We rent ground equipment to airports. We need a self-driving flatbed vehicle that carries tools and tows a sweeper, to clear loose debris from aprons and taxiways.

1. We will buy 150 a year. It is a middle-priced product: cost counts, but a unit standing still costs us more.
2. Sweep at least 2.1 m wide in one pass. Collect nuts, stones, wire and plastic up to 20 mm, magnetic or not, and hold them until one person empties the sweeper.
3. Work at 2.3 m/s or more, for 20 km per charge. Keep going on a 3 % slope with full load and sweeper.
4. Carry 680 kg on a flat area of at least 1.0 x 1.0 m, no higher than 700 mm.
5. Turn on a 5 m radius, measured at the vehicle's middle, while sweeping, and on the spot without the sweeper.
6. Climb a 15 degree trailer ramp, empty and without the sweeper.
7. Without the sweeper, stay within 1.3 m wide and 1.7 m high. All together, stay under 600 kg.
8. Pass slab joints and inset lights standing 10 mm proud. Allow 300 N at the sweeper's coupling from any side. If the sweeper snags, only a cheap part may break, and the vehicle must stop.
9. Our carts fit a 50.8 mm square receiver with a 15.9 mm pin. The hitch must stand 6,700 N.
10. See people and obstacles, and stop on touching someone at either end. Have stop buttons at both ends and an amber beacon. Stop from top speed, fully loaded, within 1.2 m.
11. Recharge within 12 hours from 100 to 240 V mains.
12. Two people must be able to push a dead unit away, using hand tools only.
13. Renters leave units in the rain, hose them down and haul on whatever stands up: allow 500 N at its top.
14. Use our stock wheels: 18 x 8.5-10 tyres on 10 x 7 rims, offset 38 mm, four studs on a 101.6 mm circle.
15. Leave a place at the front for a renter's second screen.

**Design reasoning**

**What the wheels must deliver**

Vehicle and sweeper are budgeted at 540 kg, so the loaded train is 1,220 kg, or 12.0 kN. I take rolling resistance as 0.03 and dry tyre friction as 0.7.

| Case | Needed per wheel | Given |
|---|---|---|
| Sweeping on 3 %, full load: (359 + 359 + 300) N / 4 x 0.2285 m | 58 N m | 75 rated |
| Turning on the spot: 0.7 x 2,992 N x 385/608 x 0.2285 m | 303 N m | 381 peak |
| Holding on the 15 degree ramp, empty: 1,371 N / 4 x 0.2285 m | 78 N m | 308 brake |

**Picking up what a magnet leaves**

A magnet bar misses aluminium, stones and plastic. Suction through a slot of 2.1 m x 20 mm at 30 m/s moves 1.26 m³/s. At 3 kPa that is 3.8 kW, or 8.1 kWh over the 2.15 hours that 20 km takes. Driving needs about 5 kWh more.

A dragged mat needs no power of its own. Brushes stir debris up through slots, and soft ramps lead it into closed pockets. The mouths are about 32 mm and the gap over each crest 27 mm. Five rows of slots span 2,380 mm and their brushes 2,340; the web between a row's two slots changes sides, so every lane is swept. Straps under the ramps lift their lips over joints. The cover peels back from hook-and-loop tape for emptying.

**Four driven wheels that never steer**

To turn on the spot, steered wheels would stand at 39 degrees. A 457 x 216 tyre then fills 456 mm of width and adds 120 mm a side, which makes about 1.4 m. The body can't shrink to make up for it, since the packs inside are 460 mm wide; end to end they would fill 920 of the 1,138 mm between the end frames. Fixed wheels and skid steering give 1,170 mm. The price is tyre wear.

One motor per side with chains would put 303 N m on the second sprocket: 5 kN of chain pull at 60 mm radius, in grit. So each wheel has its own motor and oil-filled gear case. Two stages of 15 to 76 teeth give 25.7:1. At 93 % efficiency, 3.2 and 16 N m become 76 and 382 N m, of which I count on 75 and 381, and 2,770 rpm becomes 2.58 m/s. The three shafts lie in one line, so one case fits all corners.

The tyre's middle is 89 mm outside the wheel bearing. In a skid turn the 40 mm axle bends at that bearing with (2,992 N x 0.089 m + 1,620 N x 0.2285 m) / 6,283 mm³ = 101 MPa. 42CrMo4 yields at 650 MPa at this size, but fatigue at the axle's fillet, collar and key seat has still to be worked out.

**Energy inside 600 kg**

At 659 N, 80 % drive efficiency and 250 W of electronics, 20 km take 5.1 kWh. One 51.2 V, 100 Ah pack would end empty, so there are two, in parallel. Lead-acid batteries of the same energy would weigh some 290 kg against 90 and break the mass limit. The 20 A charger needs 200 / 20 = 10 hours.

**Body, deck and arch**

A welded box sits between the wheels, with the packs in the middle and electronics at the ends. Two folded supports straddle it and carry the deck at 597 mm, over the tyres. Four 40 mm tubes under the 4 mm sheet take 6,670 N x 1.11 m / 8 = 925 N m at 50 MPa, against S235's yield of 235, without counting the sheet.

A single mast on the front rail would take all of a 500 N pull, 436 N m, at one foot. An arch across the front carries lidar, beacon, antennas and screen. 500 N at the middle of its crossbar put 218 N m on each post's foot; over one post, that foot takes up to 436. Two M10 bolts 58 mm apart take this as 3.8 to 7.5 kN each, into heels that gussets tie to the front support.

The second screen's plate and the button stations' brackets stand up too, so they are 5 mm thick. 500 N at their tops put 70 N m on the plate at its upper screws and 56 N m on a bracket's foot: 169 and 99 MPa, where 3 mm would bend at 469 and 275. Four screws hold each, and none gets more than 1.4 kN. The sheet and rail that carry them are still to be tested.

**A hitch that gives way in the right order**

A chain would let the mat's front drop onto the paving. A sprung arm holds the leading bar 55 mm up and lets it rise. 300 N sideways at 0.774 m give 232 N m: 110 MPa in the 30 mm square arm.

A spring detent would drift with dirt. Two necked brass pins carry the mat instead: 2 x 2.0 mm² x 235 MPa = 945 N. The tow shelf should yield near 1,400 N, an estimate still to be tested. Sideways, 945 N would put 347 MPa on the arm, too close to S355's yield of 355, so its wall must be thickened. When the pins part, a lanyard pulls a switch that stops the vehicle.

**How the pieces are made at 150 a year**

| Pieces | Material | Process |
|---|---|---|
| Side plates, doublers | S355, 6 and 10 mm | laser, weld |
| Floor, frames, deck, supports | S235 | laser, fold, weld |
| Arch | S235 tube | mandrel bending |
| Gear case | A356 | sand casting with 1.5 degrees of draft; bearing seats milled in one set-up |
| Gears, pinion shafts | 16MnCr5 | turn, hob, case-harden, grind |
| Axle, hub | 42CrMo4 | turn; axle ground |
| Motor housing | 6061-T6 | turn, stator and bearing seats in one chucking |
| Tow head, arm | S355 | saw, laser, bend, weld, ream |
| Mat bars, edge carriers | 6063-T6 | extruded, sawn |
| Matting, cover | coated fabric | laser |
| Ramps, kerbs | TPU | extruded |
| Camera housings | ASA | injection moulding |
| Shear pins | brass C360 | turn |

Six hundred gear cases a year don't pay for a die-casting tool. Motors, brakes, bearings, packs, controllers, computer, sensors, wheels and brushes are bought.

**Stopping, wiring and cooling**

Four spring-applied brakes give 4 x 308 / 0.2285 = 5.4 kN. With the loaded vehicle's centre of mass 0.65 m up, though, the rear tyres skid, and the force falls to F = 2.7 + 0.7 x (5.98 - F x 0.65 / 0.77) = 4.3 kN. That stops 1,220 kg from 2.58 m/s in 0.94 m once they grip. Near people the sensors hold the speed to 0.2 m/s. With 0.05 s of delay the stop then takes 16 mm, inside the rubber edge's 20 mm hollow. The drawbar's tongue ends 26 mm behind the edge's tip, so the edge can give that far; a tongue 20 mm longer would leave it only 6.

Stop buttons, edges and lanyard switch feed one safety relay, which cuts the brakes' supply, the contactor and the motors' torque. Peak current is 9,400 / 51.2 = 184 A, through a 200 A fuse. Leads from arch and end rails plug in from outside. A fan in each end bay draws air through the end panel's slots.

**Assembly and service**

Weld and coat the frames. Screw the equipment panels to the bulkheads. Build the drives on the bench and bolt them on. Fit the shelves with the other electronics, then packs, deck supports, panels and hood, then wheels, deck, end rails, arch and hitch. The mat couples last, with one hand-pulled pin and the lanyard's clip. Fuses and brake releases lie behind end panels held by four screws each.

**Check against the brief**

| Need | Verdict |
|---|---|
| 1 Cost | not costed; pieces, labour and the hours a repair takes have to be worked out |
| 2 Width; debris | met, 2,340 mm over the brushes; pick-up and emptying to be tested |
| 3 Speed; slope; range | met, 2.58 m/s; met, 58 of 75 N m; range to be tested |
| 4 Deck | met: 680 kg, 1,160 x 1,090 mm flat between screw heads and tow foot, 597 mm high |
| 5 Turning | 5 m needs 35 of 45 degrees at the coupling, motor heat to be tested; on the spot met for short times, 303 of 381 N m (how long the motors stand it has to be worked out), with the tow head off, the load centred and tyre friction up to 0.88 |
| 6 Ramp | met only with the tow head off, since its arm would strike the ground: 87 of 381 N m, for short times |
| 7 Size, mass | size met: 1,170 mm, 1,524 mm; mass budgeted at 540 kg, to be weighed |
| 8 Lights; 300 N; snag | all to be tested; 300 N sideways put 110 MPa on the arm, which needs a thicker wall for a sideways snag |
| 9 Hitch | fit met, 51.5 mm inside and 16.5 mm pin holes; pin shear 17 MPa; receiver welds to be tested |
| 10 Sensing, touch, stop | buttons and beacon met; sensing to be tested; front touch to be tested at 0.2 m/s, and missed at full speed, where the stop takes 0.94 m and the edge gives 20 mm; touch at the rear missed, since tow shelf, tow head and arm stand out beyond the rubber edge; stop 0.94 m plus reaction time, to be tested |
| 11 Charging | met, 10 hours |
| 12 Pushing | two wing screws free each brake; to be tested |
| 13 Rain, hosing, hauling | rain to be tested; hauling to be tested on the arch, its beacon and antennas, the tow head, the second screen's plate and the button stations' brackets; hosing missed: no jet may be aimed at the slots, the fans' cowls or the edges of hood and end panels |
| 14 Wheels | met: 18 x 8.5-10 on 10 x 7 rims, offset 38 mm, four studs on 101.6 mm |
| 15 Second screen | met, bracket on the front rail |

Trade-offs still open, some of them for the buyer to settle:
- With the mat on, a turn on the spot breaks the shear pins; the lock-out described below must prevent it.
- 300 N straight back turns the arm with 172 N m, against about 35 from the spring plus the hung weight. In hard going the leading bar will rise. If debris then slips through, the strut needs a stiffer spring.
- Carts, the trailer ramp, reversing and turns on the spot need the tow head taken off first, by two bolts. The buyer has to say whether that will do.
- Work on the packs means lifting off the deck with its rails and arch. Can a unit be spared that long?
- In a full-load emergency stop the rear tyres skid; the higher the load, the longer the stop. How high it may stand and still stop within 1.2 m has to be worked out and marked on the deck.

**Hit at full speed, or hosed through the slots**

The model that follows has none of these three changes yet. All hold up its release: the first two because people can be hurt, the last because renters will hose from the first day.

- The rubber edge can't absorb a stop from full speed if the sensors fail. Each end needs a safety-rated outdoor scanner on the safety relay, which stops the vehicle without the computer and sees further than its longest stop; this will raise the price. Where the scanners sit, and how the rear one looks past the sweeper, has to be worked out.
- A touch-sensitive edge, as soft as the rubber edge and wired in with it, must take the tow head's place on the tow shelf; until it is plugged in, the vehicle must be barred from reversing and from turning on the spot. Its fixing and its plug have to be worked out.
- The slots and the fans' cowls need drained baffles that no jet gets past, and hood and end panels need seals along their edges; the cooling has to be worked out anew.

design.py (build123d, millimetres) builds the pieces and their assembly, and ends with product, the parts list, where each made piece names the folder of its shop programs. Its other words: bodies: what moves as one, the first standing still; joins: how the copies of a body hold; joints: a tree, each at 0 in the pose drawn; stops: copies that meet at the end of a range; loops: pins that close a linkage; couples: gears, screws, belts and cables; rolls: how it runs on the floor; springs: their two ends; cables: drawn only; order: each copy with the way it comes from, and how far; show: about six seconds of the product at work; along: threaded on before the wire is fixed; carries: the load of its use; yearly: how many are made in a year; spec: the ratings, loads, sizes and flows of such a product; drives: what moves each axis; tools: tool points with their payload. Part 1 of 5:

FILE: design.py
"""+y is forward, +x the robot's right, z up."""
import math
from functools import cache

from build123d import *


def cos(degrees):
    return math.cos(math.radians(degrees))


def sin(degrees):
    return math.sin(math.radians(degrees))


def polar(radius, degrees, centre=(0, 0)):
    return (centre[0] + radius * cos(degrees), centre[1] + radius * sin(degrees))


def both(spots):
    """The spots and their mirror images across the first coordinate."""
    return [(side * a, b) for a, b in spots for side in (1, -1)]


def whole(half):
    """A symmetric outline from its right half."""
    return half + [(-a, b) for a, b in reversed(half)]


CLEAR = {3: 3.4, 4: 4.5, 5: 5.5, 6: 6.6, 8: 9, 10: 11}  # clearance holes
TIGHT = 0.02  # off the holes of pressed bearings and pins
CLINCH_HOLE, RIVET_NUT = 5.4, 7  # for clinch nuts M4 and rivet nuts M5
PITCH = {3: 0.5, 4: 0.7, 5: 0.8, 6: 1, 8: 1.25, 10: 1.5, 12: 1.75}

# Running gear: tyre 18 x 8.5-10 on a 10 x 7 rim, studs 4 on 101.6
WHEELBASE, TRACK, TYRE_R, TYRE_W, TREAD_DEPTH, LUGS = 770, 940, 228.5, 216, 12, 24
BEAD_R, RIM_W, RIM_OFFSET, RIM_DISC, STUD_PCD = 127, 178, 38, 5, 101.6
STUDS = [polar(STUD_PCD / 2, 45 + 90 * k) for k in range(4)]
NUT_SEAT = (14.5, 19)  # 60 degree cone of the wheel nuts, small and large end

# Body
BODY_W, WALL, PLATE = 524, 6, 4
INNER = BODY_W / 2 - WALL
BODY_TOP, FLOOR_Z, FLOOR_KNEE, NOSE_Z = 528, 155, 450, 233
SIDE_OUTLINE = [(465, 135), (578, NOSE_Z), (606, 385), (580, 470), (580, BODY_TOP), (270, BODY_TOP), (240, 455)]
BULKHEAD_Y, CABLE_WINDOW, CABLE_WINDOW_Z = 270, (496, 54), 485
FRAME_Y, FRAME_TOP, PANEL_T = 569, 545, 2
PANEL_SCREWS = both([(245, 262), (245, 462)])
ENTRIES, ENTRY_HOLE, ENTRY_SCREWS, ENTRY_T, ENTRY_DEPTH = both([(224, 507)]), (48, 26), [(0, 19.5), (0, -19.5)], 6, 16
PLUG, PLUG_X, PLUG_PLACES = (23, 26, 24), 12.5, both([(5, 6), (5, -6)])  # the inner plug is the end rail's, the outer the arch's
SLOT_X, SLOT_Z, SLOT_PITCH, SLOT_H = (110, 230), 258, 26, 8
# Inlet, port and disconnect sit on tabs of the end frames, so that no lead ties an end panel. Each: thread, flange, its height, and depth behind the frame's face
INLET, PORT, ISOLATOR = (36, 56, 16, 28), (24, 40, 14, 22), (44, 56, 12, 48)
INLET_AT, PORT_AT, DISCONNECT_AT = (205, 448), (205, 394), (205, 436)
FRONT_FITTINGS, REAR_FITTINGS = [(INLET, INLET_AT), (PORT, PORT_AT)], [(ISOLATOR, DISCONNECT_AT)]
FRAME_OPENING, FRONT_TAB, REAR_TAB, GASKET_SEAT = [(100, 285), (100, 251), (234, 251), (234, 478)], (175, 370), (175, 402), 1.2
FILTER, FILTER_R, FILTER_AT = (130, 146, 10), 6, (168, 325)
DISCONNECT_STUDS, TAP_FUSES_AT, TAP_FUSE_H = both([(11, -6)]), both([(9, 10)]), 10  # the packs' side, then the switched side
EARTH_AT, DRAINS = (130, 490), [(x, y) for x in (170, -170) for y in (290, 0, -290)]
POCKET_DRAIN, POCKET_DRAIN_Y = (128, 146), 357  # opens the floor under each hitch channel, to water and grit and to the powder gun
CHANNEL_W, CHANNEL_Z, POCKET_Y = 160, 261.5, 500
RECEIVER, RECEIVER_WALL, RECEIVER_Y, SHANK = 63.5, 6, (380, 645), 50.8  # 2 inch receiver, SAE J684
HITCH_Z, HITCH_PIN_Y, HITCH_PIN, TONGUE_T, TONGUE_EYE = CHANNEL_Z - RECEIVER / 2, 605, 15.9, 12, 92
FIT_GAP = 1.5  # a side, between the welded body and the folded parts that drop over or into it
HOOD_T, HOOD_Z, HOOD_Y, HOOD_SCREWS, LEDGE = 1.5, 530, 553, both([(200, 545)]), (32, 6)
CLEAT, CLEAT_SCREWS = (16, 60, 8), [(0, 15), (0, -15)]
CLEAT_X = INNER - CLEAT[0] / 2
SHELF_Y, SHELF_DEPTH, SHELF_Z, SHELF_T, SHELF_CLEAT = 460, 150, 385, 2, 20
BOX_SCREWS, COMPUTER_X, SOUNDERS_AT, SOUNDER_SCREWS = both([(112, 45), (112, -45)]), -10, [(185, 36), (185, -36)], both([(42, 0)])
RELAY, RELAY_X, RELAY_SCREWS, RELAY_PLUG = (76, 124, 40), -185, both([(46, 0)]), (15, 44)
CHARGER_X, BRANCH_X, FEED_X, FUSE_X = -115, 32, 76, 122
FUSE_SCREWS, BUS_SCREWS = [(0, 52), (0, -52)], [(0, 62), (0, -62)]
# Each end bay's fan draws 25 l/s in through the panel's slots, past the motors, and blows it out through the hood: 310 W warm that by 11 K
FAN, FAN_BORE, FANS_AT, FAN_SCREWS, FAN_PLUG = (120, 120, 25), 116, [(0, 474), (0, -474)], both([(52.5, 52.5), (52.5, -52.5)]), (12, 26)

# Batteries, 51.2 V 100 Ah, and the equipment panels on the bulkheads
PACK, PACK_Y, TRAY_T, PAD_T = (460, 250, 240), 133, 2, 6
TRAY_Z = FLOOR_Z + PLATE
PACK_Z = TRAY_Z + TRAY_T + PAD_T
TRAY_SCREWS, TRAY_LIP, TRAY_FLARE = both([(180, 0)]), 25, 10
BUFFER, BUFFER_Z = (200, 14, 3), 18
PACK_PLUS, PACK_MINUS, PACK_DATA, PACK_HANDLES = (-170, 90), (170, 90), both([(60, 90)]), both([(150, 0)])
CLAMP_T, SPONGE, SPONGE_R, SPONGE_SQUEEZE = 3, (230, 46, 6), 3, 2
CLAMP_Z = PACK_Z + PACK[2] + SPONGE[2] - SPONGE_SQUEEZE
BOARD_Z, BOARD_GAP, BOARD_T, BOARD_SCREWS = 365, 12, 6, both([(230, 80), (230, -80)])
CONTROLLER_SCREWS = both([(82, 60), (82, -60)])
BUS_AT = (-108, 5)
CONTACTOR_AT, CONTACTOR_SCREWS = (168, -37), [(0, 36), (0, -36)]
CONVERTER_AT, CONVERTER_SCREWS = (-175, -5), [(0, 66), (0, -66)]
PCB, PCB_R, PCB_AT, PCB_LIFT, PCB_SCREWS = (120, 110, 1.6), 3, (162, -5), 10, both([(55, 50), (55, -50)])
PCB_PLUGS = {name: (-40 + 16 * (k % 6), 36 if k < 6 else -36) for k, name in enumerate(
    ("supply", "computer", "controllers", "relay", "beacon", "horn", "lamp 1", "lamp 2", "lamp 3", "lamp 4", "fan 1", "fan 2"))}
LID, LID_WALL, LID_RIM, LID_SCREWS, LID_FOOT = (130, 120, 50), 2.5, 3, both([(40, 69), (40, -69)]), 6  # leaves 18 over the mated plugs
LID_SEAL, LID_GAP, LID_SLOT, LID_SLOTS = 3, 2, (94, 12), [(0, PCB_PLUGS[name][1]) for name in ("supply", "lamp 1")]

# Wheel drive, in its own frame: z outboard from the doubler
DOUBLER_T, DRIVE_TILT = 10, 38
DRIVE_X = BODY_W / 2 + DOUBLER_T
PINION_TEETH, GEAR_TEETH, HELIX, SHIFT, BACKLASH, FIRST_MODULE, SECOND_MODULE = 15, 76, 15, 0.25, 0.08, 1.25, 2
STAGE = GEAR_TEETH / PINION_TEETH
MIDDLE = (SECOND_MODULE * (PINION_TEETH + GEAR_TEETH) / 2 / cos(HELIX), 0)
INPUT = (MIDDLE[0] * (1 + FIRST_MODULE / SECOND_MODULE), 0)
FIRST_PINION, FIRST_GEAR, SECOND_PINION, SECOND_GEAR = (21, 41), (23, 39), (41, 71), (43, 69)
COVER_T, CASE_FLOOR, CASE_TOP, CASE_WALL, CASE_DRAFT, SPOT_FACE = 20, 73, 81, 6, 1.5, 2
JOINT_Z = COVER_T  # case and cover meet metal to metal, on anaerobic flange sealant
ROOM_R, ROOM_TIP_R, NOSE_R, NOSE_END, NOSE_BORE = 85, 36, 49, 129, 80
FLANK = math.degrees(math.acos((ROOM_R - ROOM_TIP_R) / INPUT[0]))


def round_case(out, angles, along):
    """Places outside the gear room: on its round end at these angles, and so far along both flanks."""
    flank = [polar(s, FLANK - 90, polar(ROOM_R + out, FLANK)) for s in along]
    return [polar(ROOM_R + out, a) for a in angles] + [(x, side * y) for x, y in flank for side in (1, -1)]


DRIVE_BOLTS, DRIVE_BOLT_Z = round_case(11.5, (180, 85, -85), (75,)), 68
COVER_SCREWS, COVER_SCREW_Z = round_case(9, (142, -142), (30,)), 7
DOWELS, DOWEL_SLOT = round_case(9, (114, -114), ()), (6, 7, 11)  # the second dowel stands in a slot of the cover that points at the first: width, length, depth
MOTOR_SCREW_R, MOTOR_SCREW_Z = 46, 70
MOTOR_RING = [polar(MOTOR_SCREW_R, a) for a in (0, 105, -105)]
MOTOR_SCREWS = [(INPUT[0] + x, y) for x, y in MOTOR_RING]
CASE_RIBS = [polar(ROOM_TIP_R + CASE_WALL + 1, side * a, INPUT) for a in (35, 68) for side in (1, -1)]
BREATHER_AT, OIL_PLUGS = (INPUT[0], 0), [polar(70, side * (90 + DRIVE_TILT)) for side in (1, -1)]  # at each corner one plug drains, and the other sets the level
MOTOR_D, STATOR_D, MOTOR_SPIGOT, STACK, MOTOR_END, BELL_END, BRAKE_END, CAP_END = 106, 90, 56, (-128, -28), -146, -162, -196, -214
BELL_SCREWS, CAP_SCREWS = ([polar(49, first + 90 * k) for k in range(4)] for first in (45, 22.5))
BRAKE_D, BRAKE_LINING, BRAKE_SCREWS = 80, 64, [polar(36, 120 * k) for k in range(3)]  # 630 N of springs on two linings of 44 to 64 give 12 N m
RELEASE_SCREWS, RELEASE_L, RELEASE_SHOULDER, RELEASE_SWITCH = [(0, 27), (0, -27)], 25, (6, 24), (12, 20, 10)
ARMATURE, RELEASE_GAP = (BELL_END - 14.2, BELL_END - 8.2), 1  # backed off, a release screw's shoulder stands so far off the brake, and the armature follows the linings' wear
RELEASE_Z, RELEASE_TIP = BRAKE_END - RELEASE_GAP - RELEASE_SHOULDER[1], -RELEASE_SHOULDER[1] - RELEASE_L
ENCODER_SCREWS, BRAKE_LEAD, ENCODER_LEAD, SHAFT_END = [(0, 17), (0, -17)], (-27, 0), (11, 0), BRAKE_END - 8
WINDING_LEAD, BELL_HOLE, POWER_LEAD, CAP_CHANNEL = (-39.5, 0), (15, (-42.5, 0)), (-45, 0), (6.2, 7.8)  # the power lead swings out in the end bell, and passes the brake in a channel of the cap
CAP_R, CAP_WALL, CAP_FLANGE, NIPPLE, SLEEVE_WALL, SLEEVE_SQUEEZE = (43.8, 44.5), 2, 2.5, 3, 1.2, 0.2
CAP_FILLET, CAP_ROUND, CHANNEL_TAPER = CAP_WALL / 2, 1.5 * CAP_WALL, 0.5  # inside corners have half the wall, outside corners one wall more
CAP_SEALS = {"Power seal": (9, [POWER_LEAD]), "Encoder seal": (5, [ENCODER_LEAD]), "Brake seal": (4, [BRAKE_LEAD]), "Release seal": (RELEASE_SHOULDER[0], RELEASE_SCREWS)}
HUB_FACE = TRACK / 2 - RIM_OFFSET - DRIVE_X
HUB_START, HUB_END, HUB_FLANGE, TAPER_END, AXLE_END = 131, HUB_FACE + 7, 12, 165, 202
HUB_WASHER = (25, 60, 8)  # bore, outside, thickness; it bridges the hub's bore, which is wider than the nut's face
END_FLOAT = 0.3  # behind each shaft's inboard bearing, whose outer ring slides in an H7 seat, so that no tolerance preloads the balls


def taper(z):
    """A point of the hub's seat, 1 in 10. Drawn up with 300 N m on its nut, the seat alone carries 900 N m."""
    return (19.5 - (z - HUB_START) / 20, z)


# Bearings: bore, outside, width, inner ring's outside, and z of the inboard face. The press fits take up internal clearance: C3 where the inner ring is pressed,
# and C4 where the outer is too, in aluminium that shrinks onto it in the cold
WHEEL_BEARING, AXLE_BEARING = (40, 80, 18, 52, 100), (35, 62, 14, 44, 6)
MIDDLE_IN, MIDDLE_OUT = (20, 42, 12, 27, 8), (20, 42, 12, 27, CASE_FLOOR)
MIDDLE_BOSS, ANVIL_HOLE, BORE_CAP = 92, 30, (32, 5)  # an anvil backs the middle shaft's outboard bearing through this hole, which a sealing cap then closes
MOTOR_FRONT, MOTOR_REAR = (25, 47, 12, 32, -15), (20, 42, 12, 27, -158)
# The wheel bearing locates the axle both ways: its outer ring lies between the case's shoulder and a circlip, its inner ring between the axle's shoulder
# and a shrunk collar, which holds 9 kN against 3.6 kN of thrust and spares the axle a groove where it bends most
WHEEL_SEAT = (WHEEL_BEARING[4], WHEEL_BEARING[4] + WHEEL_BEARING[2])
CIRCLIP_GROOVE, CIRCLIP_T, COLLAR_D, COLLAR_END, COLLAR_SHRINK, AXLE_FILLET = (83.5, 2.65), 2.5, 48, 130, 0.06, 0.8
J20, J25, J35, J40 = (d / 2 for d in (20.012, 25.012, 35.015, 40.015))  # radii of the journals, ground to m5
# Keys to DIN 6885: width, height, length, depth in the shaft, shaft, z of the middle
GEAR_KEY, HUB_KEY, MIDDLE_KEY, BRAKE_KEY = (12, 8, 22, 5, 42, 56), (10, 8, 28, 5, 2 * taper(148)[0], 148), (8, 7, 14, 4, 24, 31), (5, 5, 14, 3, 15, -172)
SECOND_GEAR_HOLES = [polar(48, 30 + 60 * k) for k in range(6)]
# Turned outlines, (radius, z)
AXLE_OUTLINE = [(0, 6), (16.5, 6), (J35, 7), (J35, 20), (20.5, 20), (20.5, 41), (21.03, 43), (21.03, 69), (25, 69), (25, 100), (J40, 100), (J40, 129.5),
                taper(HUB_START), taper(TAPER_END - 1), (16.8, TAPER_END), (10.8, TAPER_END), (10.8, 168), (12, 168), (12, AXLE_END - 1.5), (10.5, AXLE_END), (0, AXLE_END)]
MIDDLE_OUTLINE = [(0, 8), (9.3, 8), (J20, 8.7), (J20, 20), (11.6, 20), (12.015, 21.5), (12.015, 41), (13, 41), (13, 73), (J20, 73), (J20, 84.3), (9.3, 85), (0, 85)]
MOTOR_SHAFT_OUTLINE = [(0, SHAFT_END), (4.5, SHAFT_END), (5, SHAFT_END + 0.5), (5, -186), (7, -186), (7.49, -185.5), (7.49, -158), (9.5, -158), (J20, -157.5), (J20, -146), (11.5, -146),
                       (12.02, -144), (12.02, STACK[1]), (15, STACK[1]), (15, -15), (J25, -15), (J25, 7.5), (11.7, 9), (8.2, 9), (8.2, 41), (0, 41)]
COLLAR_BORE = 2 * J40 - COLLAR_SHRINK
COLLAR_OUTLINE = [(COLLAR_BORE / 2 + 0.5, WHEEL_SEAT[1]), (COLLAR_D / 2, WHEEL_SEAT[1]), (COLLAR_D / 2, COLLAR_END - 1), (COLLAR_D / 2 - 0.6, COLLAR_END), (COLLAR_BORE / 2, COLLAR_END), (COLLAR_BORE / 2, WHEEL_SEAT[1] + 0.5)]
HUB_OUTLINE = [(20.2, HUB_START), (34, HUB_START), (35, HUB_START + 1), (35, HUB_FACE - HUB_FLANGE), (64, HUB_FACE - HUB_FLANGE), (65, HUB_FACE - HUB_FLANGE + 1), (65, HUB_FACE - 1),
               (64, HUB_FACE), (31, HUB_FACE), (31, HUB_END - 1), (30, HUB_END), taper(HUB_END), taper(HUB_START + 0.7)]
MOTOR_HOUSING_OUTLINE = [(45.7, MOTOR_END), (MOTOR_D / 2, MOTOR_END), (MOTOR_D / 2, -0.5), (MOTOR_D / 2 - 0.5, 0), (27.98, 0), (27.98, 2), (26.4, 2), (26.4, 4.8), (27.98, 4.8), (27.98, 7), (27.4, 8),
                         (20.4, 8), (20, 7.2), (20, 1), (17, 1), (17, -2), (20.5, -2), (20.5, -3), (23.49, -3), (23.49, -17.3), (24.2, -18), (42, -18), (42, STACK[1]), (45, STACK[1]), (45, MOTOR_END + 0.7)]
BELL_OUTLINE = [(18, BELL_END), (MOTOR_D / 2, BELL_END), (MOTOR_D / 2, MOTOR_END), (44.98, MOTOR_END), (44.98, -142.5), (44.5, -142), (21.6, -142), (21, -142.6), (21, -158 - END_FLOAT), (18, -158 - END_FLOAT)]

# Deck and its ends; u runs outward from the deck's end
DECK_L, DECK_W, DECK_Z, DECK_RIM, LENGTH, WIDTH = 1270, 1110, 597, 45, 1492, 1170
RIB, RIB_X = 40, (-390, -130, 130, 390)
SUPPORT_Y, SUPPORT_T, SUPPORT_BOLTS = 555, 5, [(525, 420), (525, 480)]
DECK_SCREWS, DECK_SCREW_Y = (-480, -200, 200, 480), 595
CORNER_T, CORNER = 6, (80, 35)  # ties the rims together under the arch
POST, POST_WALL, POST_X, POST_FOOT, ARCH_TOP, ARCH_R = 50.8, 3, 515, 490, 1436, 150
SOCKET, SOCKET_WALL, SOCKET_Z, SOCKET_BOLT_Z, HEAD_HOLE, EAR, EAR_Z = 60, 3, 485, (568, 510), 17, (41, 46, 3), 563
SLEEVE_D = 14  # sleeves keep the bolts from crushing the posts
# Both bolts of a post pass through a heel, which a gusset ties to the deck support: 500 N at the crossbar become 2.8 kN up and down, 76 apart
HEEL, HEEL_Z, PACKER_TOP, GUSSET_T, DECK_SLOT = (50, 12), (490, 586), DECK_Z - DECK_RIM - 2, 8, 13
POST_HOLE, POST_HOLE_Z, EYE_OUT, EYE_Z = 9, (723, 820), 22, 691
FASCIA_Z, FASCIA_BOLTS, FASCIA_LEADS = 535, both([(170, 568), (400, 568)]), [(-130, 36), (-350, 36), (130, 36)]
FASCIA_HOLE, HOUSING, HOUSING_DRAFT = 12, (108, 42, 30), 1
BEZEL_T, BEZEL_GRIP, BEZEL_SCREWS, CAMERA_EYES = 1.5, 6, both([(47, 14), (47, -14)]), both([(28, 0)]) + [(0, 0)]
RAIL_T, RAIL_Z, EDGE_Z, CAP_L = 8, (583, 637), 622, 14
CARRIER_SCREWS, CARRIER_DEPTH = both([(110, EDGE_Z), (380, EDGE_Z), (530, EDGE_Z)]), 11
EDGE_DEPTH, EDGE_H = (LENGTH - DECK_L) / 2 - SOCKET - RAIL_T, 30
# Lidar and cameras slow the robot to 0.2 m/s near an obstacle. The strip in the edge's tip switches after 3 mm, the robot stops in 16 more,
# and the hollow behind the strip gives 20; buttons, visor and beacon stand back further than that
SWITCH, SWITCH_U, CUSHION, CUSHION_U = (5, 12), 38, (20, 25), 23.5
UPRIGHT_SCREWS, UPRIGHT_TOP, UPRIGHT_T = both([(35, 607), (35, 626)]), 765, 5
STATION_X, STATION_U, STATION_Z, STATION, BRACKET_T = 235, 15, 669, (135, 58, 45), 5
STATION_SCREWS, BRACKET_SCREWS = both([(50, STATION_Z)]), both([(50, 26), (50, 42)])
BUTTONS = both([(40, 0)]) + [(0, 0)]
LAMP_X, LAMP_U, LAMP_Z, LAMP_SCREWS = 268, 42, 548, both([(24, 0)])
CAMERA_Z, CAMERA_TOE, CAMERA_ALONG, MOUNT_FLAT, MOUNT_T = 549, 22, 66, 56, 4
MOUNT_SCREWS, CAMERA_SCREWS, CAMERA_LEAD = [(0, 546), (0, 571)], both([(22.5, 0)]), 36

# Arch fittings; v runs forward from the middle of the tube
ARCH_Y, VISOR_W, VISOR_T, SENSOR_V, LIDAR_V = DECK_L / 2 + SOCKET_WALL + POST / 2, 520, 3, 8, 25
VISOR_TOP = ARCH_TOP + VISOR_T
VISOR_FOLD = [(-36, VISOR_TOP), (66, VISOR_TOP), (28, 1392)]
DOME_X, MODEM_X, BEACON_SCREWS, ARCH_LEAD_Z, ANTENNA_STUD = -134, 160, both([(51, 0)]), 1412, 9
VISOR_SCREWS, VISOR_LEADS, VISOR_LEAD_HOLE = both([(251, 0)]), [(x, SENSOR_V) for x in (0, DOME_X, MODEM_X)], 22
VISOR_NUTS = VISOR_SCREWS + [(x, SENSOR_V) for x, _ in BEACON_SCREWS]
LIDAR_SCREWS, LIDAR_LEAD_X, SCREEN_LEAD_Z = both([(39, 20)]), 150, 1095
SCREEN_AT, SCREEN_SCREWS = (-313, 1288), both([(37.5, 37.5), (37.5, -37.5)])  # VESA 75

# Tow hitch, for 300 N at the coupling from any side. If the mat snags, two necked pins shear at 720 to 980 N, before the shelf yields at 1400,
# and the mat's lanyard pulls the pin of a switch that stops the robot. The hitch lies in the plane x = 0: points are (y, z)
TOW_Z, TOW_T, CHEEK_Y, CHEEK_T, CHEEK_BOLT_Z, CHEEK_BOLT_Y = 690, 10, -746, 8, 754, 22
HEAD_BOLT_HOLE = 8.4  # 0.4 clear, for pitches drilled within 0.1; each bolt grips 9 kN on bare faces, and the rated pull asks 4.2
CHEEK_FEET, TOW_W, TOW_FOOT_L, TOW_FOOT_BOLTS = both([(18, 36)]), 104, 110, both([(35, DECK_SCREW_Y)])
PIVOT, HEAD_TILT, HEAD_RISE, HEAD_REACH, HEAD_BAR = (-820, 718), 5, 42, 300, (32, 25)
ARM, ARM_WALL, ARM_L, ARM_SLOPE, ARM_LIFT, STRUT_FOOT, LINK_BOLTS = 30, 2.5, 640, 50, 10, (290, 38), (575, 620)
LINK, LINK_KNEE, LINK_BEND, LINK_R, LINK_L, LINK_START = 24, 665, 15, 75, 112, 555
LUG_T, LUG_L, PIN, PIN_HOLE, BUSH_D, PIN_GRIP = 5, 50, 12, 12.1, 16, 42
# The arm's own pivot takes all side load, 232 N m as rated
PIVOT_BLOCK, ARM_PIN, ARM_BUSH, PIVOT_LUG, LUG_PAD = (44, 40), 20, (23, 20, 30, 1.5), (40, 8), (46, 8)  # bush: outside, length, flange and its thickness
ARM_PIN_GRIP, ARM_CLIP = HEAD_BAR[0] + 2 * (LUG_PAD[1] + PIVOT_LUG[1]), (19, 1.2)  # clip: groove and thickness, to DIN 471
ARM_PIN_FLATS, KEEPER_AT = 22, (0, 15.3)  # a screw's head lies against a flat of the pin's, so that only the bushes turn
HEAD_SCREWS, LINK_SCREW = {12: 71, 6: -228}, 54  # by thread, along the head bar; and from the link's knee
STRUT_TOP = polar(HEAD_RISE, 90 - HEAD_TILT, polar(HEAD_REACH, 180 - HEAD_TILT, PIVOT))


def strut_foot(lift=0):
    return polar(STRUT_FOOT[1], 90 + ARM_SLOPE - lift, polar(STRUT_FOOT[0], 180 + ARM_SLOPE - lift, PIVOT))


STRUT_L = math.dist(STRUT_TOP, strut_foot())
STRUT_STROKE = STRUT_L - math.dist(STRUT_TOP, strut_foot(ARM_LIFT))
BARREL_D, BARREL_BORE, BARREL_Z, PLUG_END = 28, 22, (-209, -12), 16
SPRING_D, SPRING_WIRE, SPRING_L, SPRING_COILS, SPRING_FREE = 21, 3, 140, 24, 163  # 135 N at rest and 410 N at full lift
ROD_D, ROD_HEAD, SPIGOT_D, GLAND_THREAD, GLAND_FLANGE, GLAND_FLATS, WIPER = 18, (21, 6), 13, (24, 1, 12), 6, 26, (22, 3)  # thread: size, pitch, length
SPRING_SEAT, SPIGOT_L, GLAND_END = -PLUG_END - SPRING_L, (SPRING_L - STRUT_STROKE) / 2, BARREL_Z[0] - GLAND_FLANGE
COUPLING = polar(LINK_L, 180 + ARM_SLOPE - LINK_BEND, polar(LINK_KNEE, 180 + ARM_SLOPE, PIVOT))
SWIVEL_H, KING_BACK, KING_AHEAD, HITCH_PLATE, SHEAR_PLATE = 35, 42, 9, (610, 44, 5), (200, 44, 10)
# Two brass necks of 1.6 part at 945 N in plain shear, and at 880 N with the coupling's prying; a pin from each bar of stock is pulled to prove it
SHEAR_PINS, SHEAR_D, SHEAR_NECK, SHEAR_SEAT, SHEAR_HEAD, SHEAR_PLAY = both([(80, 0)]), 8, (1.6, 0.6), 5, (12, 2.5), 0.2
BREAKAWAY_AT, BREAKAWAY, BREAKAWAY_SCREWS, BREAKAWAY_DIP, LANYARD_EYE = (95, 750), (30, 50, 22), [(0, 4), (0, -16)], 42, 520
KING_D, KING_BUSH_D, KING_BUSH_L = 16, 30, 38  # rubber-metal bush
PITCH_RANGE, YAW_RANGE, STOP_D, YAW_STOP_D, YAW_STOP_Y = (-13, 76), 45, 6, 13, 13
YAW_STOPS = both([(((PIN_GRIP + YAW_STOP_D) / 2 + YAW_STOP_Y * sin(YAW_RANGE)) / cos(YAW_RANGE), YAW_STOP_Y)])  # screw heads that meet the swivel's sides
CLIP_WIRE, CLIP_OUT, RING_R, RING_OUT, RING_TILT = 2.5, 1.6, 15, 6.5, 30
PITCH_STOP = polar(LINK / 2 + STOP_D / 2, ARM_SLOPE - LINK_BEND + PITCH_RANGE[0] - 90, polar(20, ARM_SLOPE - LINK_BEND + PITCH_RANGE[0]))
KING = (COUPLING[0] - KING_BACK, COUPLING[1] - KING_BUSH_L / 2 - 0.4)


def pin_outline(d, grip, groove, width):
    """A headed pin, with a groove for a clip."""
    r, head, clip = d / 2 - 0.03, d / 2 + 3, -grip - 0.6
    return [(0, 3), (head - 0.5, 3), (head, 2.5), (head, 0), (r, 0), (r, clip), (groove / 2, clip), (groove / 2, clip - width), (r, clip - width), (r, -grip - 5), (r - 0.8, -grip - 6), (0, -grip - 6)]


def shear_pin_outline():
    """z = 0 is the plane in which it parts; the stud is M5."""
    r, neck, half, under, tip = SHEAR_D / 2 - 0.03, SHEAR_NECK[0] / 2, SHEAR_NECK[1] / 2, -HITCH_PLATE[2] - SHEAR_PLAY, SHEAR_PLATE[2] + 5
    return [(0, tip), (2, tip), (2.5, tip - 0.5), (2.5, SHEAR_SEAT), (r, SHEAR_SEAT), (r, half), (neck, half), (neck, -half), (r, -half), (r, under),
            (SHEAR_HEAD[0] / 2, under), (SHEAR_HEAD[0] / 2, under - SHEAR_HEAD[1]), (0, under - SHEAR_HEAD[1])]


def gland_outline():
    nose, bore, (size, pitch, length), seat = SPRING_SEAT - ROD_HEAD[1], ROD_D / 2 + 0.08, GLAND_THREAD, BARREL_Z[0]
    body, crest, start = BARREL_BORE / 2 - 0.2, size / 2, seat + length - 2 * pitch
    return [(bore, nose), (body - 0.5, nose), (body, nose - 0.5), (body, start), (crest - 0.6, start), (crest, start - 0.6), (crest, seat + 2), (crest - 0.8, seat + 2), (crest - 0.8, seat),
            (BARREL_D / 2, seat), (BARREL_D / 2, GLAND_END), (WIPER[0] / 2, GLAND_END), (WIPER[0] / 2, GLAND_END + WIPER[1]), (bore, GLAND_END + WIPER[1])]


PIN_OUTLINE, ARM_PIN_OUTLINE = pin_outline(PIN, PIN_GRIP, 10, 1.25), pin_outline(ARM_PIN, ARM_PIN_GRIP, ARM_CLIP[0], ARM_CLIP[1] + 0.1)
PLUG_OUTLINE = [(0, 14), (BARREL_D / 2 - 1, 14), (BARREL_D / 2, 13), (BARREL_D / 2, BARREL_Z[1]), (10.8, BARREL_Z[1]), (10.8, 0.6 - PLUG_END), (10.2, -PLUG_END), (SPIGOT_D / 2, -PLUG_END),
                (SPIGOT_D / 2, 2 - PLUG_END - SPIGOT_L), (SPIGOT_D / 2 - 1, -PLUG_END - SPIGOT_L), (0, -PLUG_END - SPIGOT_L)]
ROD_OUTLINE = [(0, SPRING_SEAT + SPIGOT_L), (SPIGOT_D / 2 - 1, SPRING_SEAT + SPIGOT_L), (SPIGOT_D / 2, SPRING_SEAT + SPIGOT_L - 2), (SPIGOT_D / 2, SPRING_SEAT), (ROD_HEAD[0] / 2, SPRING_SEAT),
               (ROD_HEAD[0] / 2, SPRING_SEAT - ROD_HEAD[1]), (ROD_D / 2, SPRING_SEAT - ROD_HEAD[1]), (ROD_D / 2, -STRUT_L - 12), (ROD_D / 2 - 1, -STRUT_L - 14), (0, -STRUT_L - 14)]
KING_BALL, KING_SEAT, KING_FLATS, KING_TAIL, KING_NECK, KING_R = 13, 10, 22, SHEAR_PLATE[2] - 0.5, KING_BUSH_L + 0.5, KING_D / 2 - 0.05
KING_RELIEF = (4.3, -2)

# Sweeping mat
MAT_W, LEAD_W, BAR, BAR_WALL, BAR_R, TAIL_Y = 2440, 2370, (90, 55), 3, 12, -3065
LEAD_Y, LEAD_TOP = KING[0] - KING_AHEAD, KING[1] - SHEAR_PLATE[2] - HITCH_PLATE[2]
BRISTLE_H, MATTING_T, MATTING_Y, APRON_T, APRON_LAP = 16, 4, (-1630, TAIL_Y - 10), 2, (-1640, -1690)
KERB, KERB_T, TAPE, CLOTH_T, SWEPT = (28, 36), 2, (25, 1), 1, 2380
MAT_Z = BRISTLE_H + MATTING_T
TAIL_TOP, KERB_TOP = MAT_Z + BAR[1], MAT_Z + KERB[1]
CLOTH_Z, BLOCK = KERB_TOP + 2 * TAPE[1], (KERB[0] - KERB_T, 150, KERB[1] - 2 * KERB_T)
# Five rows, each a slot, a ramp and a closed pocket. The soft mat rides over debris on its bristles; the mouth is 32 and the gap over the crest 27,
# so stones and nuts to 25 mm go in. The web between a row's two slots changes sides from row to row, so that every lane is swept
ROWS, SLOT_Y, WEB_X, WEB_W, KERB_AHEAD, BRISTLES_AHEAD = [-1840 - 255 * k for k in range(5)], (-32, 56), 230, 40, 58, (104, -62)
# A brush stands before each slot and another under each ramp's flange. Straps run from the matting down under the ramp's lip: they lift it over a slab
# joint or a light fitting, and hold it forward, so that it can't fold back
RAMP_FOLD, RAMP_T, STRAP, STRAP_LAP, STRAP_PITCH = [(-88, 0), (-62, 0), (-52, 8), (25, 2.5 - MAT_Z)], 3, (20, 2), 24, 200
LONG_SLOT, SHORT_SLOT = (SWEPT / 2 + side * WEB_X - WEB_W / 2 for side in (1, -1))
LONG_AT, SHORT_AT = ([(side * (-1) ** k * (SWEPT - slot) / 2, row) for k, row in enumerate(ROWS)] for side, slot in ((-1, LONG_SLOT), (1, SHORT_SLOT)))
KERB_Y, BRISTLE_Y = (TAIL_Y + BAR[0] / 2 + 1, ROWS[0] + KERB_AHEAD + KERB[0]), [row + ahead for row in ROWS for ahead in BRISTLES_AHEAD] + [TAIL_Y + 75]
BLOCK_Y, BLOCK_RIVET = [row - 15 for row in ROWS], 42
CLOTH_Y, HEM_W, SEAM_Y, SEAM_W = (TAIL_Y + 100, KERB_Y[1] + 6), 130, -2700, 40
FRONT_HEM, REAR_HEM, APRON_EDGE = (CLOTH_Y[1] - 180, CLOTH_Y[1]), (CLOTH_Y[0], SEAM_Y - SEAM_W / 2), [(LEAD_W / 2, -70), (MAT_W / 2, -230)]
TAIL_SCREWS = [(-1150 + 460 * k, 10) for k in range(6)]
STRIP_Y, STRIP_T, STRIP_SCREWS = 24, 3, (-1150, -920, -550, -180, 180, 550, 920, 1150)
ROLLER_X, ROLLER_R, ROLLER_BACK, ROLLER_SCREWS, FORK_FOOT, FORK_T, FORK_TOP = 820, 35, 86, both([(8, 0)]), (30, 26, 8), 3, 22
HANDLE_X, HANDLE_SCREWS, HITCH_PLATE_SCREWS = 370, both([(78, 0)]), both([(110, 0), (290, 0)])


# Features that many pieces share

def block(x, y, z, mode=Mode.ADD):
    """A box between the given limits; a single number means both ways from zero."""
    x, y, z = (sorted(v) if isinstance(v, tuple) else (-v, v) for v in (x, y, z))
    with Locations((x[0], y[0], z[0])):
        Box(x[1] - x[0], y[1] - y[0], z[1] - z[0], align=Align.MIN, mode=mode)


def rods(d, z, spots=((0, 0),), plane=Plane.XY, mode=Mode.ADD):
    with Locations(*(plane.location * Pos(a, b, sum(z) / 2) for a, b in spots)):
        Cylinder(d / 2, abs(z[1] - z[0]), mode=mode)


def holes(d, spots=((0, 0),), z=(-2000, 2000), plane=Plane.XY):
    rods(d, z, spots, plane, Mode.SUBTRACT)


def tapped(d, spots, face, depth):
    """Blind threads along z from a face; the tap drill runs on for three pitches."""
    holes(d, spots, (face, face + depth))
    holes(d - PITCH[d], spots, (face, face + depth + math.copysign(3 * PITCH[d], depth)))


def outline(points, radius=0, plane=Plane.XY):
    with BuildSketch(plane) as shape:
        Polygon(*points, align=None)
        if radius:
            fillet(shape.vertices(), radius)
    return shape.sketch.faces()[0]


def prism(face, plane, z, mode=Mode.ADD):
    """Extrudes a flat outline on a plane, between two distances from it."""
    extrude(plane.offset(z[0]) * face, z[1] - z[0], dir=plane.z_dir, mode=mode)


def oblong(w, h, radius, centre=(0, 0)):
    with BuildSketch() as shape:
        with Locations(centre):
            SlotOverall(max(w, h), min(w, h), rotation=90 * (h > w)) if 2 * radius >= min(w, h) else RectangleRounded(w, h, radius)
    return shape.sketch.faces()[0]


def tube(w, h, wall, radius):
    with BuildSketch() as shape:
        RectangleRounded(w, h, radius)
        RectangleRounded(w - 2 * wall, h - 2 * wall, radius - wall, mode=Mode.SUBTRACT)
    return shape.sketch.faces()[0]


def folded(points, t, radius):
    """Section of bent sheet. The points are the sharp corners of one face; the metal lies to the left of them."""
    path = [Vector(*p) for p in points]
    ways = [(b - a).normalized() for a, b in zip(path, path[1:])]
    lefts = [Vector(-w.Y, w.X) for w in ways]
    other = [p + (a + b) * (t / (1 + a.dot(b))) for p, a, b in zip(path, [lefts[0], *lefts], [*lefts, lefts[-1]])]
    with BuildSketch() as section:
        Polygon(*path, *reversed(other), align=None)
        for p, q, a, b in zip(path[1:], other[1:], ways, ways[1:]):
            outer, inner = (p, q) if a.cross(b).Z > 0 else (q, p)
            fillet(section.vertices().sort_by_distance(outer)[0], radius + t)
            fillet(section.vertices().sort_by_distance(inner)[0], radius)
    return section.sketch.faces()[0]


def spun(points, mode=Mode.ADD):
    revolve(outline(points, plane=Plane.XZ), Axis.Z, mode=mode)


def ring(bore, outside, z):
    spun([(bore / 2, z[0]), (outside / 2, z[0]), (outside / 2, z[1]), (bore / 2, z[1])])


def shifted(spots, centre):
    return [(centre[0] + a, centre[1] + b) for a, b in spots]


FLAT, SIDE = Plane.XY, Plane.YZ  # SIDE: (y, z) across x
END = Plane(origin=(0, 0, 0), x_dir=(-1, 0, 0), z_dir=(0, 1, 0))  # (to the right, z) as seen from outside the front end


# Body

def beside_drive(spot, end=1):
    """(y, z) on the body's wall of a place in a drive's frame."""
    along, across = spot
    return (end * (WHEELBASE / 2 + along * cos(DRIVE_TILT) - across * sin(DRIVE_TILT)), TYRE_R + along * sin(DRIVE_TILT) + across * cos(DRIVE_TILT))


def floor_top(y):
    """Height of the floor's upper face on its sloping end."""
    slope = (NOSE_Z - FLOOR_Z) / (FRAME_Y + WALL - FLOOR_KNEE)
    return FLOOR_Z + (y - FLOOR_KNEE) * slope + PLATE * math.hypot(1, slope)


def make_side_plate():
    with BuildPart() as p:
        prism(outline(whole(SIDE_OUTLINE), 12), FLAT, (0, WALL))
        holes(MOTOR_D + 0.6, both([beside_drive(INPUT)]))
        holes(CLEAR[10], both(SUPPORT_BOLTS + [beside_drive(spot) for spot in DRIVE_BOLTS]))
    return p.part


def make_cleat():
    """Welded to a wall; a shelf or a battery clamp is screwed down on it"""
    with BuildPart() as p:
        block(CLEAT[0] / 2, CLEAT[1] / 2, (-CLEAT[2], 0))
        holes(6, CLEAT_SCREWS)
    return p.part


def cleat_slots(y=0):
    """Open-ended, so that the body's width doesn't matter."""
    for spot in both(shifted(CLEAT_SCREWS, (CLEAT_X + 5, y))):
        prism(oblong(CLEAR[6] + 12, CLEAR[6], CLEAR[6] / 2, spot), FLAT, (-5, 5), Mode.SUBTRACT)


def make_ledge():
    """Carries one end of the hood, and closes the body's top under the deck support"""
    with BuildPart() as p:
        block(INNER, (FRAME_Y - LEDGE[0], FRAME_Y), (-LEDGE[1], 0))
        holes(6, HOOD_SCREWS)
    return p.part


def make_doubler():
    """Spreads a drive's load into the wall and carries its threads"""
    with BuildPart() as p:
        with BuildSketch():
            Polygon(*(DRIVE_BOLTS[k] for k in (0, 2, 4, 3, 1)), align=None)
            offset(amount=17)
            with Locations(INPUT):
                Circle(MOTOR_D / 2 + 8, mode=Mode.SUBTRACT)
            with Locations((12, 0)):
                Circle(52, mode=Mode.SUBTRACT)
        extrude(amount=-DOUBLER_T)
        holes(10, DRIVE_BOLTS)
    return p.part


def make_floor():
    nose = (FRAME_Y + WALL, NOSE_Z - FLOOR_Z)
    with BuildPart() as p:
        prism(folded([(-nose[0], nose[1]), (-FLOOR_KNEE, 0), (FLOOR_KNEE, 0), nose], PLATE, 5), SIDE, (-INNER, INNER))
        slope = math.degrees(math.atan2(nose[1], nose[0] - FLOOR_KNEE))
        for turn in (0, 180):
            with Locations(Rot(0, 0, turn) * Pos(0, FLOOR_KNEE, 0) * Rot(slope, 0, 0)):
                block(CHANNEL_W / 2, ((POCKET_Y - FLOOR_KNEE) / cos(slope), 200), 10, Mode.SUBTRACT)
        holes(8, DRAINS)
        for end in (1, -1):
            prism(oblong(*POCKET_DRAIN, 10, (0, end * POCKET_DRAIN_Y)), FLAT, (0, PLATE), Mode.SUBTRACT)
        holes(4, shifted(TRAY_SCREWS, (0, PACK_Y)) + shifted(TRAY_SCREWS, (0, -PACK_Y)))
    return p.part


def make_bulkhead():
    """Parts the battery bay from an end bay"""
    with BuildPart() as p:
        block(INNER, (TRAY_Z, BODY_TOP), (0, PLATE))
        prism(oblong(*CABLE_WINDOW, 12, (0, CABLE_WINDOW_Z)), FLAT, (0, PLATE), Mode.SUBTRACT)
        holes(8.7, shifted(BOARD_SCREWS, (0, BOARD_Z)))
    return p.part


def end_frame(tab, fittings):
    foot, (edge, top) = floor_top(FRAME_Y + WALL - 2) + 1, FRAME_OPENING[-1]
    opening = whole(FRAME_OPENING)
    opening[3:4] = (edge, tab[1]), tab, (tab[0], top)
    with BuildPart() as p:
        prism(outline(whole([(CHANNEL_W / 2, CHANNEL_Z), (CHANNEL_W / 2, foot), (INNER, foot), (INNER, FRAME_TOP)])), FLAT, (0, WALL))
        prism(outline(opening, 6), FLAT, (0, WALL), Mode.SUBTRACT)
        for (d, *_), spot in fittings:
            holes(d + 0.5, [spot])
        for spot in ENTRIES:
            prism(oblong(*ENTRY_HOLE, 4, spot), FLAT, (0, WALL), Mode.SUBTRACT)
            holes(4, shifted(ENTRY_SCREWS, spot))
        holes(6, PANEL_SCREWS)
        holes(5, [EARTH_AT])
    return p.part


def make_front_frame():
    return end_frame(FRONT_TAB, FRONT_FITTINGS)


def make_rear_frame():
    return end_frame(REAR_TAB, REAR_FITTINGS)


def make_hitch_channel():
    half, start = CHANNEL_W / 2, BULKHEAD_Y + PLATE
    with BuildPart() as p:
        prism(folded([(-half, TRAY_Z), (-half, CHANNEL_Z), (half, CHANNEL_Z), (half, TRAY_Z)], PLATE, 5), END, (start, FRAME_Y))
        under = [(FLOOR_KNEE - 3, TRAY_Z), (FLOOR_KNEE + 3, floor_top(FLOOR_KNEE + 3)), (FRAME_Y, floor_top(FRAME_Y)), (FRAME_Y, TRAY_Z)]
        prism(outline(under), SIDE, (-CHANNEL_W, CHANNEL_W), Mode.SUBTRACT)
    return p.part


def make_receiver():
    with BuildPart() as p:
        prism(tube(RECEIVER, RECEIVER, RECEIVER_WALL, 10), END, (RECEIVER_Y[0] - HITCH_PIN_Y, RECEIVER_Y[1] - HITCH_PIN_Y))
        holes(16.5, plane=SIDE)
    return p.part


def make_drawbar():
    with BuildPart() as p:
        prism(tube(SHANK, SHANK, 4, 6), END, (-120, 45))
        holes(16.5, plane=SIDE)
    return p.part


def make_tongue():
    with BuildPart() as p:
        prism(oblong(38, 100, 10, (0, 65)), FLAT, (0, TONGUE_T))  # ends 26 behind the rubber edge's tip
        holes(17, [(0, TONGUE_EYE)])
    return p.part


def make_hitch_pin():
    reach = RECEIVER / 2
    with BuildPart() as p:
        with BuildLine(Plane.XZ):
            FilletPolyline((reach + 9, 0), (-reach - 30, 0), (-reach - 48, -42), radius=24)
        with BuildSketch(SIDE.offset(reach + 9)):
            Circle(HITCH_PIN / 2)
        sweep()
        rods(HITCH_PIN + 6, (-reach - 3.3, -reach - 0.3), plane=SIDE)
        holes(CLIP_WIRE + 0.3, [(-reach - CLIP_OUT, 0)], plane=END)
    return p.part

def end_panel(fittings, short_slots):
    """Slotted end panel."""
    foot, half = NOSE_Z + 1, INNER - 0.5
    with BuildPart() as p:
        prism(outline(whole([(CHANNEL_W / 2, CHANNEL_Z + 4), (CHANNEL_W / 2, foot), (half, foot), (half, 481), (192, 481), (192, FRAME_TOP)]), 3), FLAT, (0, PANEL_T))
        slots = [(side * SLOT_X[0], side * SLOT_X[1], k) for side in (1, -1) for k in range(5)] + [(a, b, 5) for a, b in short_slots]
        with BuildSketch():
            for a, b, k in slots:
                with Locations(((a + b) / 2, SLOT_Z + k * SLOT_PITCH)):
                    SlotOverall(abs(b - a), SLOT_H)
        extrude(amount=PANEL_T, mode=Mode.SUBTRACT)
        holes(CLEAR[6], PANEL_SCREWS)
        for (_, flange, *_), spot in fittings:
            holes(flange + 2, [spot])
    return p.part


def make_front_panel():
    return end_panel(FRONT_FITTINGS, [(-230, -170), (140, 180)])


def make_rear_panel():
    return end_panel(REAR_FITTINGS, [(-230, -170), (170, 230)])


def filter_outline(port=False):
    """The mat under the service port is cut back round the frame's tab."""
    x, y, (a, b) = FILTER[0] / 2, FILTER[1] / 2, (tab - middle - 1 for tab, middle in zip(FRONT_TAB, FILTER_AT))
    return [*([(x, b), (a, b), (a, y)] if port else [(x, y)]), (-x, y), (-x, -y), (x, -y)]


def make_filter_mat(port=False):
    """Open-cell foam behind a bank of slots keeps spray, grit and wire out"""
    with BuildPart() as p:
        prism(outline(filter_outline(port), FILTER_R), FLAT, (-FILTER[2], 0))
    return p.part


def make_hood():
    """Lifts out between the deck supports, with its fans unplugged, once the deck is off."""
    half = BODY_W / 2 + FIT_GAP
    with BuildPart() as p:
        prism(folded([(-half, -115), (-half, 0), (half, 0), (half, -115)], HOOD_T, 1.5), END, (-495, 495))
        block(half - 3, HOOD_Y, (0, HOOD_T))
        holes(CLEAR[6], [(x, end * y) for x, y in HOOD_SCREWS for end in (1, -1)])
        holes(FAN_BORE, FANS_AT)
        holes(CLEAR[4], [spot for centre in FANS_AT for spot in shifted(FAN_SCREWS, centre)])
    return p.part


SOUNDER_FIXINGS = [spot for centre in SOUNDERS_AT for spot in shifted(SOUNDER_SCREWS, centre)]
HOLDER_FIXINGS = [spot for x, spots in ((BRANCH_X, FUSE_SCREWS), (FEED_X, BUS_SCREWS), (FUSE_X, FUSE_SCREWS)) for spot in shifted(spots, (x, 0))]
SHELF_NUTS = (shifted(BOX_SCREWS, (COMPUTER_X, 0)) + shifted(RELAY_SCREWS, (RELAY_X, 0)) + SOUNDER_FIXINGS, shifted(BOX_SCREWS, (CHARGER_X, 0)) + HOLDER_FIXINGS)


def shelf(clinch_nuts):
    y = SHELF_DEPTH / 2
    with BuildPart() as p:
        prism(folded([(y, -13), (y, 0), (-y, 0), (-y, -13)], SHELF_T, 2), SIDE, (FIT_GAP - INNER, INNER - FIT_GAP))
        holes(CLINCH_HOLE, clinch_nuts)
        cleat_slots(SHELF_CLEAT)
    return p.part


def make_shelf():
    """Carries computer, stop relay, horn and speaker over the front motors"""
    return shelf(SHELF_NUTS[0])


def make_fuse_shelf():
    """Carries the charger, and the fuse holders in a row just behind the rear panel"""
    return shelf(SHELF_NUTS[1])


def make_battery_tray():
    """Four flared lips guide a pack in, and leave it 1.4 mm a side, which their buffers take up"""
    x, y, flare = PACK[0] / 2 + TRAY_T, PACK[1] / 2 + TRAY_T, TRAY_LIP * math.tan(math.radians(TRAY_FLARE))
    with BuildPart() as p:
        for half, other, plane in ((x, y, END), (y, x, SIDE)):
            prism(folded([(-half - flare, TRAY_LIP), (-half, 0), (half, 0), (half + flare, TRAY_LIP)], TRAY_T, 2), plane, (8 - other, other - 8))
        holes(CLEAR[4], TRAY_SCREWS)
    return p.part


def make_tray_buffer():
    with BuildPart() as p:
        prism(oblong(*BUFFER[:2], SPONGE_R), FLAT, (-BUFFER[2], 0))
    return p.part


def make_battery_pad():
    with BuildPart() as p:
        prism(oblong(PACK[0] - 6, PACK[1] - 6, 10), FLAT, (0, PAD_T))
        holes(20, TRAY_SCREWS)
    return p.part


def make_battery_clamp():
    """Screwed down on two cleats, it squeezes its sponge onto the pack"""
    y = CLEAT[1] / 2
    with BuildPart() as p:
        prism(folded([(-y, 20), (-y, 0), (y, 0), (y, 20)], CLAMP_T, 3), SIDE, (FIT_GAP - INNER, INNER - FIT_GAP))
        cleat_slots()
    return p.part


def make_clamp_sponge():
    with BuildPart() as p:
        prism(oblong(*SPONGE[:2], SPONGE_R), FLAT, (-SPONGE[2], 0))
    return p.part


def equipment_panel(fixings):
    """Aluminium plate that spreads the controller's heat"""
    with BuildPart() as p:
        prism(oblong(484, 184, 6), FLAT, (-BOARD_T, 0))
        holes(CLEAR[6], BOARD_SCREWS)
        for d, spots in [(4, CONTROLLER_SCREWS), *fixings]:
            holes(d, spots)
    return p.part


POWER_FIXINGS = [*shifted(BUS_SCREWS, BUS_AT), *shifted(CONTACTOR_SCREWS, CONTACTOR_AT), *shifted(CONVERTER_SCREWS, CONVERTER_AT)]


def make_power_panel():
    return equipment_panel([(4, POWER_FIXINGS)])


def make_control_panel():
    return equipment_panel([(4, shifted(LID_SCREWS, PCB_AT)), (3, shifted(PCB_SCREWS, PCB_AT))])


def make_io_board():
    """Guards the small 24 V leads with self-resetting fuses, switches lamps, beacon, horn and fans, reads stop, start, pause and mains plug from the stop relay, and joins computer and controllers on CAN"""
    with BuildPart() as p:
        prism(oblong(PCB[0], PCB[1], PCB_R), FLAT, (0, PCB[2]))
        holes(3.2, PCB_SCREWS)
    return p.part


def lid_outline(grow):
    return oblong(LID[0] + 2 * grow, LID[1] + 2 * grow, 6 + grow)


def make_board_lid():
    """Seals the IO board and its plugs against the control panel; its feet limit the seal's squeeze"""
    with BuildPart() as p:
        prism(lid_outline(0), FLAT, (LID_GAP, LID[2]))
        fillet(p.edges().group_by(Axis.Z)[-1], 2)
        prism(lid_outline(LID_RIM), FLAT, (LID_GAP, LID_FOOT))
        for x, y in LID_SCREWS[:2]:
            prism(oblong(11, 2 * y + 11, 5.5, (x, 0)), FLAT, (LID_GAP, LID_FOOT))
        rods(11, (0, LID_GAP), LID_SCREWS)
        prism(lid_outline(-LID_WALL), FLAT, (0, LID[2] - LID_WALL), Mode.SUBTRACT)
        for spot in LID_SLOTS:
            prism(oblong(*LID_SLOT, 4, spot), FLAT, (0, LID[2]), Mode.SUBTRACT)
        holes(CLEAR[4], LID_SCREWS)
    return p.part


def make_lid_seal():
    with BuildPart() as p:
        prism(lid_outline(LID_RIM), FLAT, (0, LID_SEAL))
        prism(lid_outline(-LID_WALL), FLAT, (0, LID_SEAL), Mode.SUBTRACT)
    return p.part


# Wheel drive

def tip_radius(module, teeth, shift):
    return module * (teeth / 2 / cos(HELIX) + 1 + shift)


def toothed(module, teeth, shift, hand, z):
    """Involute helical teeth; halfway along, one tooth points along +x."""
    pitch = module * teeth / 2 / cos(HELIX)
    pressure = math.atan(math.tan(math.radians(20)) / cos(HELIX))
    base, tip = pitch * math.cos(pressure), tip_radius(module, teeth, shift)
    root = tip - 2.25 * module
    thick = module / cos(HELIX) * (math.pi / 2 + 2 * shift * math.tan(math.radians(20))) - BACKLASH
    twist = hand * math.degrees((z[1] - z[0]) * math.tan(math.radians(HELIX)) / pitch)

    def half(r):
        a = math.acos(min(base / r, 1))
        return math.degrees(thick / 2 / pitch + math.tan(pressure) - pressure - math.tan(a) + a)

    low = max(base + 0.01, root + 0.35 * module)
    radii = [low + (tip - low) * (k / 4) ** 1.4 for k in range(5)]
    with BuildSketch(Plane.XY.offset(z[0])) as section:
        with BuildLine():
            for k in range(teeth):
                at, step = 360 * k / teeth - twist / 2, 360 / teeth
                Spline(*(polar(r, at - half(r)) for r in radii))
                ThreePointArc(polar(tip, at - half(tip)), polar(tip, at), polar(tip, at + half(tip)))
                Spline(*(polar(r, at + half(r)) for r in reversed(radii)))
                gap = step / 2 - half(low)
                Spline(*(polar(root + (low - root) * up, at + step / 2 + gap * across) for across, up in ((-1, 1), (-0.68, 0.22), (0, 0), (0.68, 0.22), (1, 1))))
        make_face()
    return Solid.extrude_linear_with_rotation(section.sketch.faces()[0], (0, 0, z[0]), (0, 0, z[1] - z[0]), twist)


def key_seat(key):
    width, _, length, depth, shaft, z = key
    prism(oblong(width, length, width / 2, (0, z)), SIDE, (shaft / 2 - depth, shaft), Mode.SUBTRACT)


def keyway_top(key):
    return key[4] / 2 - key[3] + key[1] + 0.3


def keyway(key):
    block((0, keyway_top(key)), key[0] / 2, 400, Mode.SUBTRACT)


def make_key(key):
    width, height, length, depth, shaft, z = key
    with BuildPart() as p:
        prism(oblong(width, length, width / 2, (0, z)), SIDE, (shaft / 2 - depth, shaft / 2 - depth + height))
    return p.part


def make_axle():
    with BuildPart() as p:
        spun(AXLE_OUTLINE)  # ends in M24 x 1.5
        fillet(p.edges().filter_by(GeomType.CIRCLE).filter_by_position(Axis.Z, WHEEL_SEAT[0] - 0.1, WHEEL_SEAT[0] + 0.1).sort_by(SortBy.RADIUS)[0], AXLE_FILLET)
        key_seat(GEAR_KEY)
        key_seat(HUB_KEY)
    return p.part


def make_axle_collar():
    """Shrunk on against the wheel bearing; the seal runs on it."""
    with BuildPart() as p:
        spun(COLLAR_OUTLINE)
    return p.part


def make_middle_shaft():
    with BuildPart() as p:
        spun(MIDDLE_OUTLINE)
        add(toothed(SECOND_MODULE, PINION_TEETH, SHIFT, -1, SECOND_PINION))
        key_seat(MIDDLE_KEY)
    return p.part


def make_motor_shaft():
    with BuildPart() as p:
        spun(MOTOR_SHAFT_OUTLINE)
        add(toothed(FIRST_MODULE, PINION_TEETH, SHIFT, 1, FIRST_PINION))
        key_seat(BRAKE_KEY)
    return p.part


def gear_bore(key, z):
    r = key[4] / 2
    spun([(0, z[0]), (r, z[0]), (r, z[1] - 0.7), (r + 0.7, z[1]), (0, z[1])], Mode.SUBTRACT)
    keyway(key)


def make_first_gear():
    with BuildPart() as p:
        add(toothed(FIRST_MODULE, GEAR_TEETH, -SHIFT, -1, FIRST_GEAR))
        rods(40, (FIRST_GEAR[1], SECOND_PINION[0]), [(0, 0)])
        gear_bore(MIDDLE_KEY, (FIRST_GEAR[0], SECOND_PINION[0]))
    return p.part


def make_second_gear():
    with BuildPart() as p:
        add(toothed(SECOND_MODULE, GEAR_TEETH, -SHIFT, 1, SECOND_GEAR))
        gear_bore(GEAR_KEY, SECOND_GEAR)
        holes(24, SECOND_GEAR_HOLES)
    return p.part


def egg(grow):
    """Outline of the gear room, grown all round."""
    a, b = ROOM_R + grow, ROOM_TIP_R + grow
    with BuildSketch() as shape:
        with BuildLine():
            ThreePointArc(polar(a, FLANK), polar(a, 180), polar(a, -FLANK))
            Line(polar(a, -FLANK), polar(b, -FLANK, INPUT))
            ThreePointArc(polar(b, -FLANK, INPUT), polar(b, 0, INPUT), polar(b, FLANK, INPUT))
            Line(polar(b, FLANK, INPUT), polar(a, FLANK))
        make_face()
    return shape.sketch.faces()[0]


def lean(z):
    """What the draft takes off a cast wall at this height."""
    return (z - JOINT_Z) * math.tan(math.radians(CASE_DRAFT))


def cones(radius, z, spots, grow=-1, mode=Mode.ADD):
    with Locations(*((x, y, z[0]) for x, y in spots)):
        Cone(radius + grow * lean(z[0]), radius + grow * lean(z[1]), z[1] - z[0], align=(Align.CENTER, Align.CENTER, Align.MIN), mode=mode)


def gear_room(start):
    with BuildPart() as room:
        loft([Pos(0, 0, z) * egg(-lean(z)) for z in (start, CASE_FLOOR)], ruled=True)
        fillet(room.edges().group_by(Axis.Z)[-1], 3)
        cones(8, (start, CASE_FLOOR), MOTOR_SCREWS[1:], 1, Mode.SUBTRACT)
    return room.part
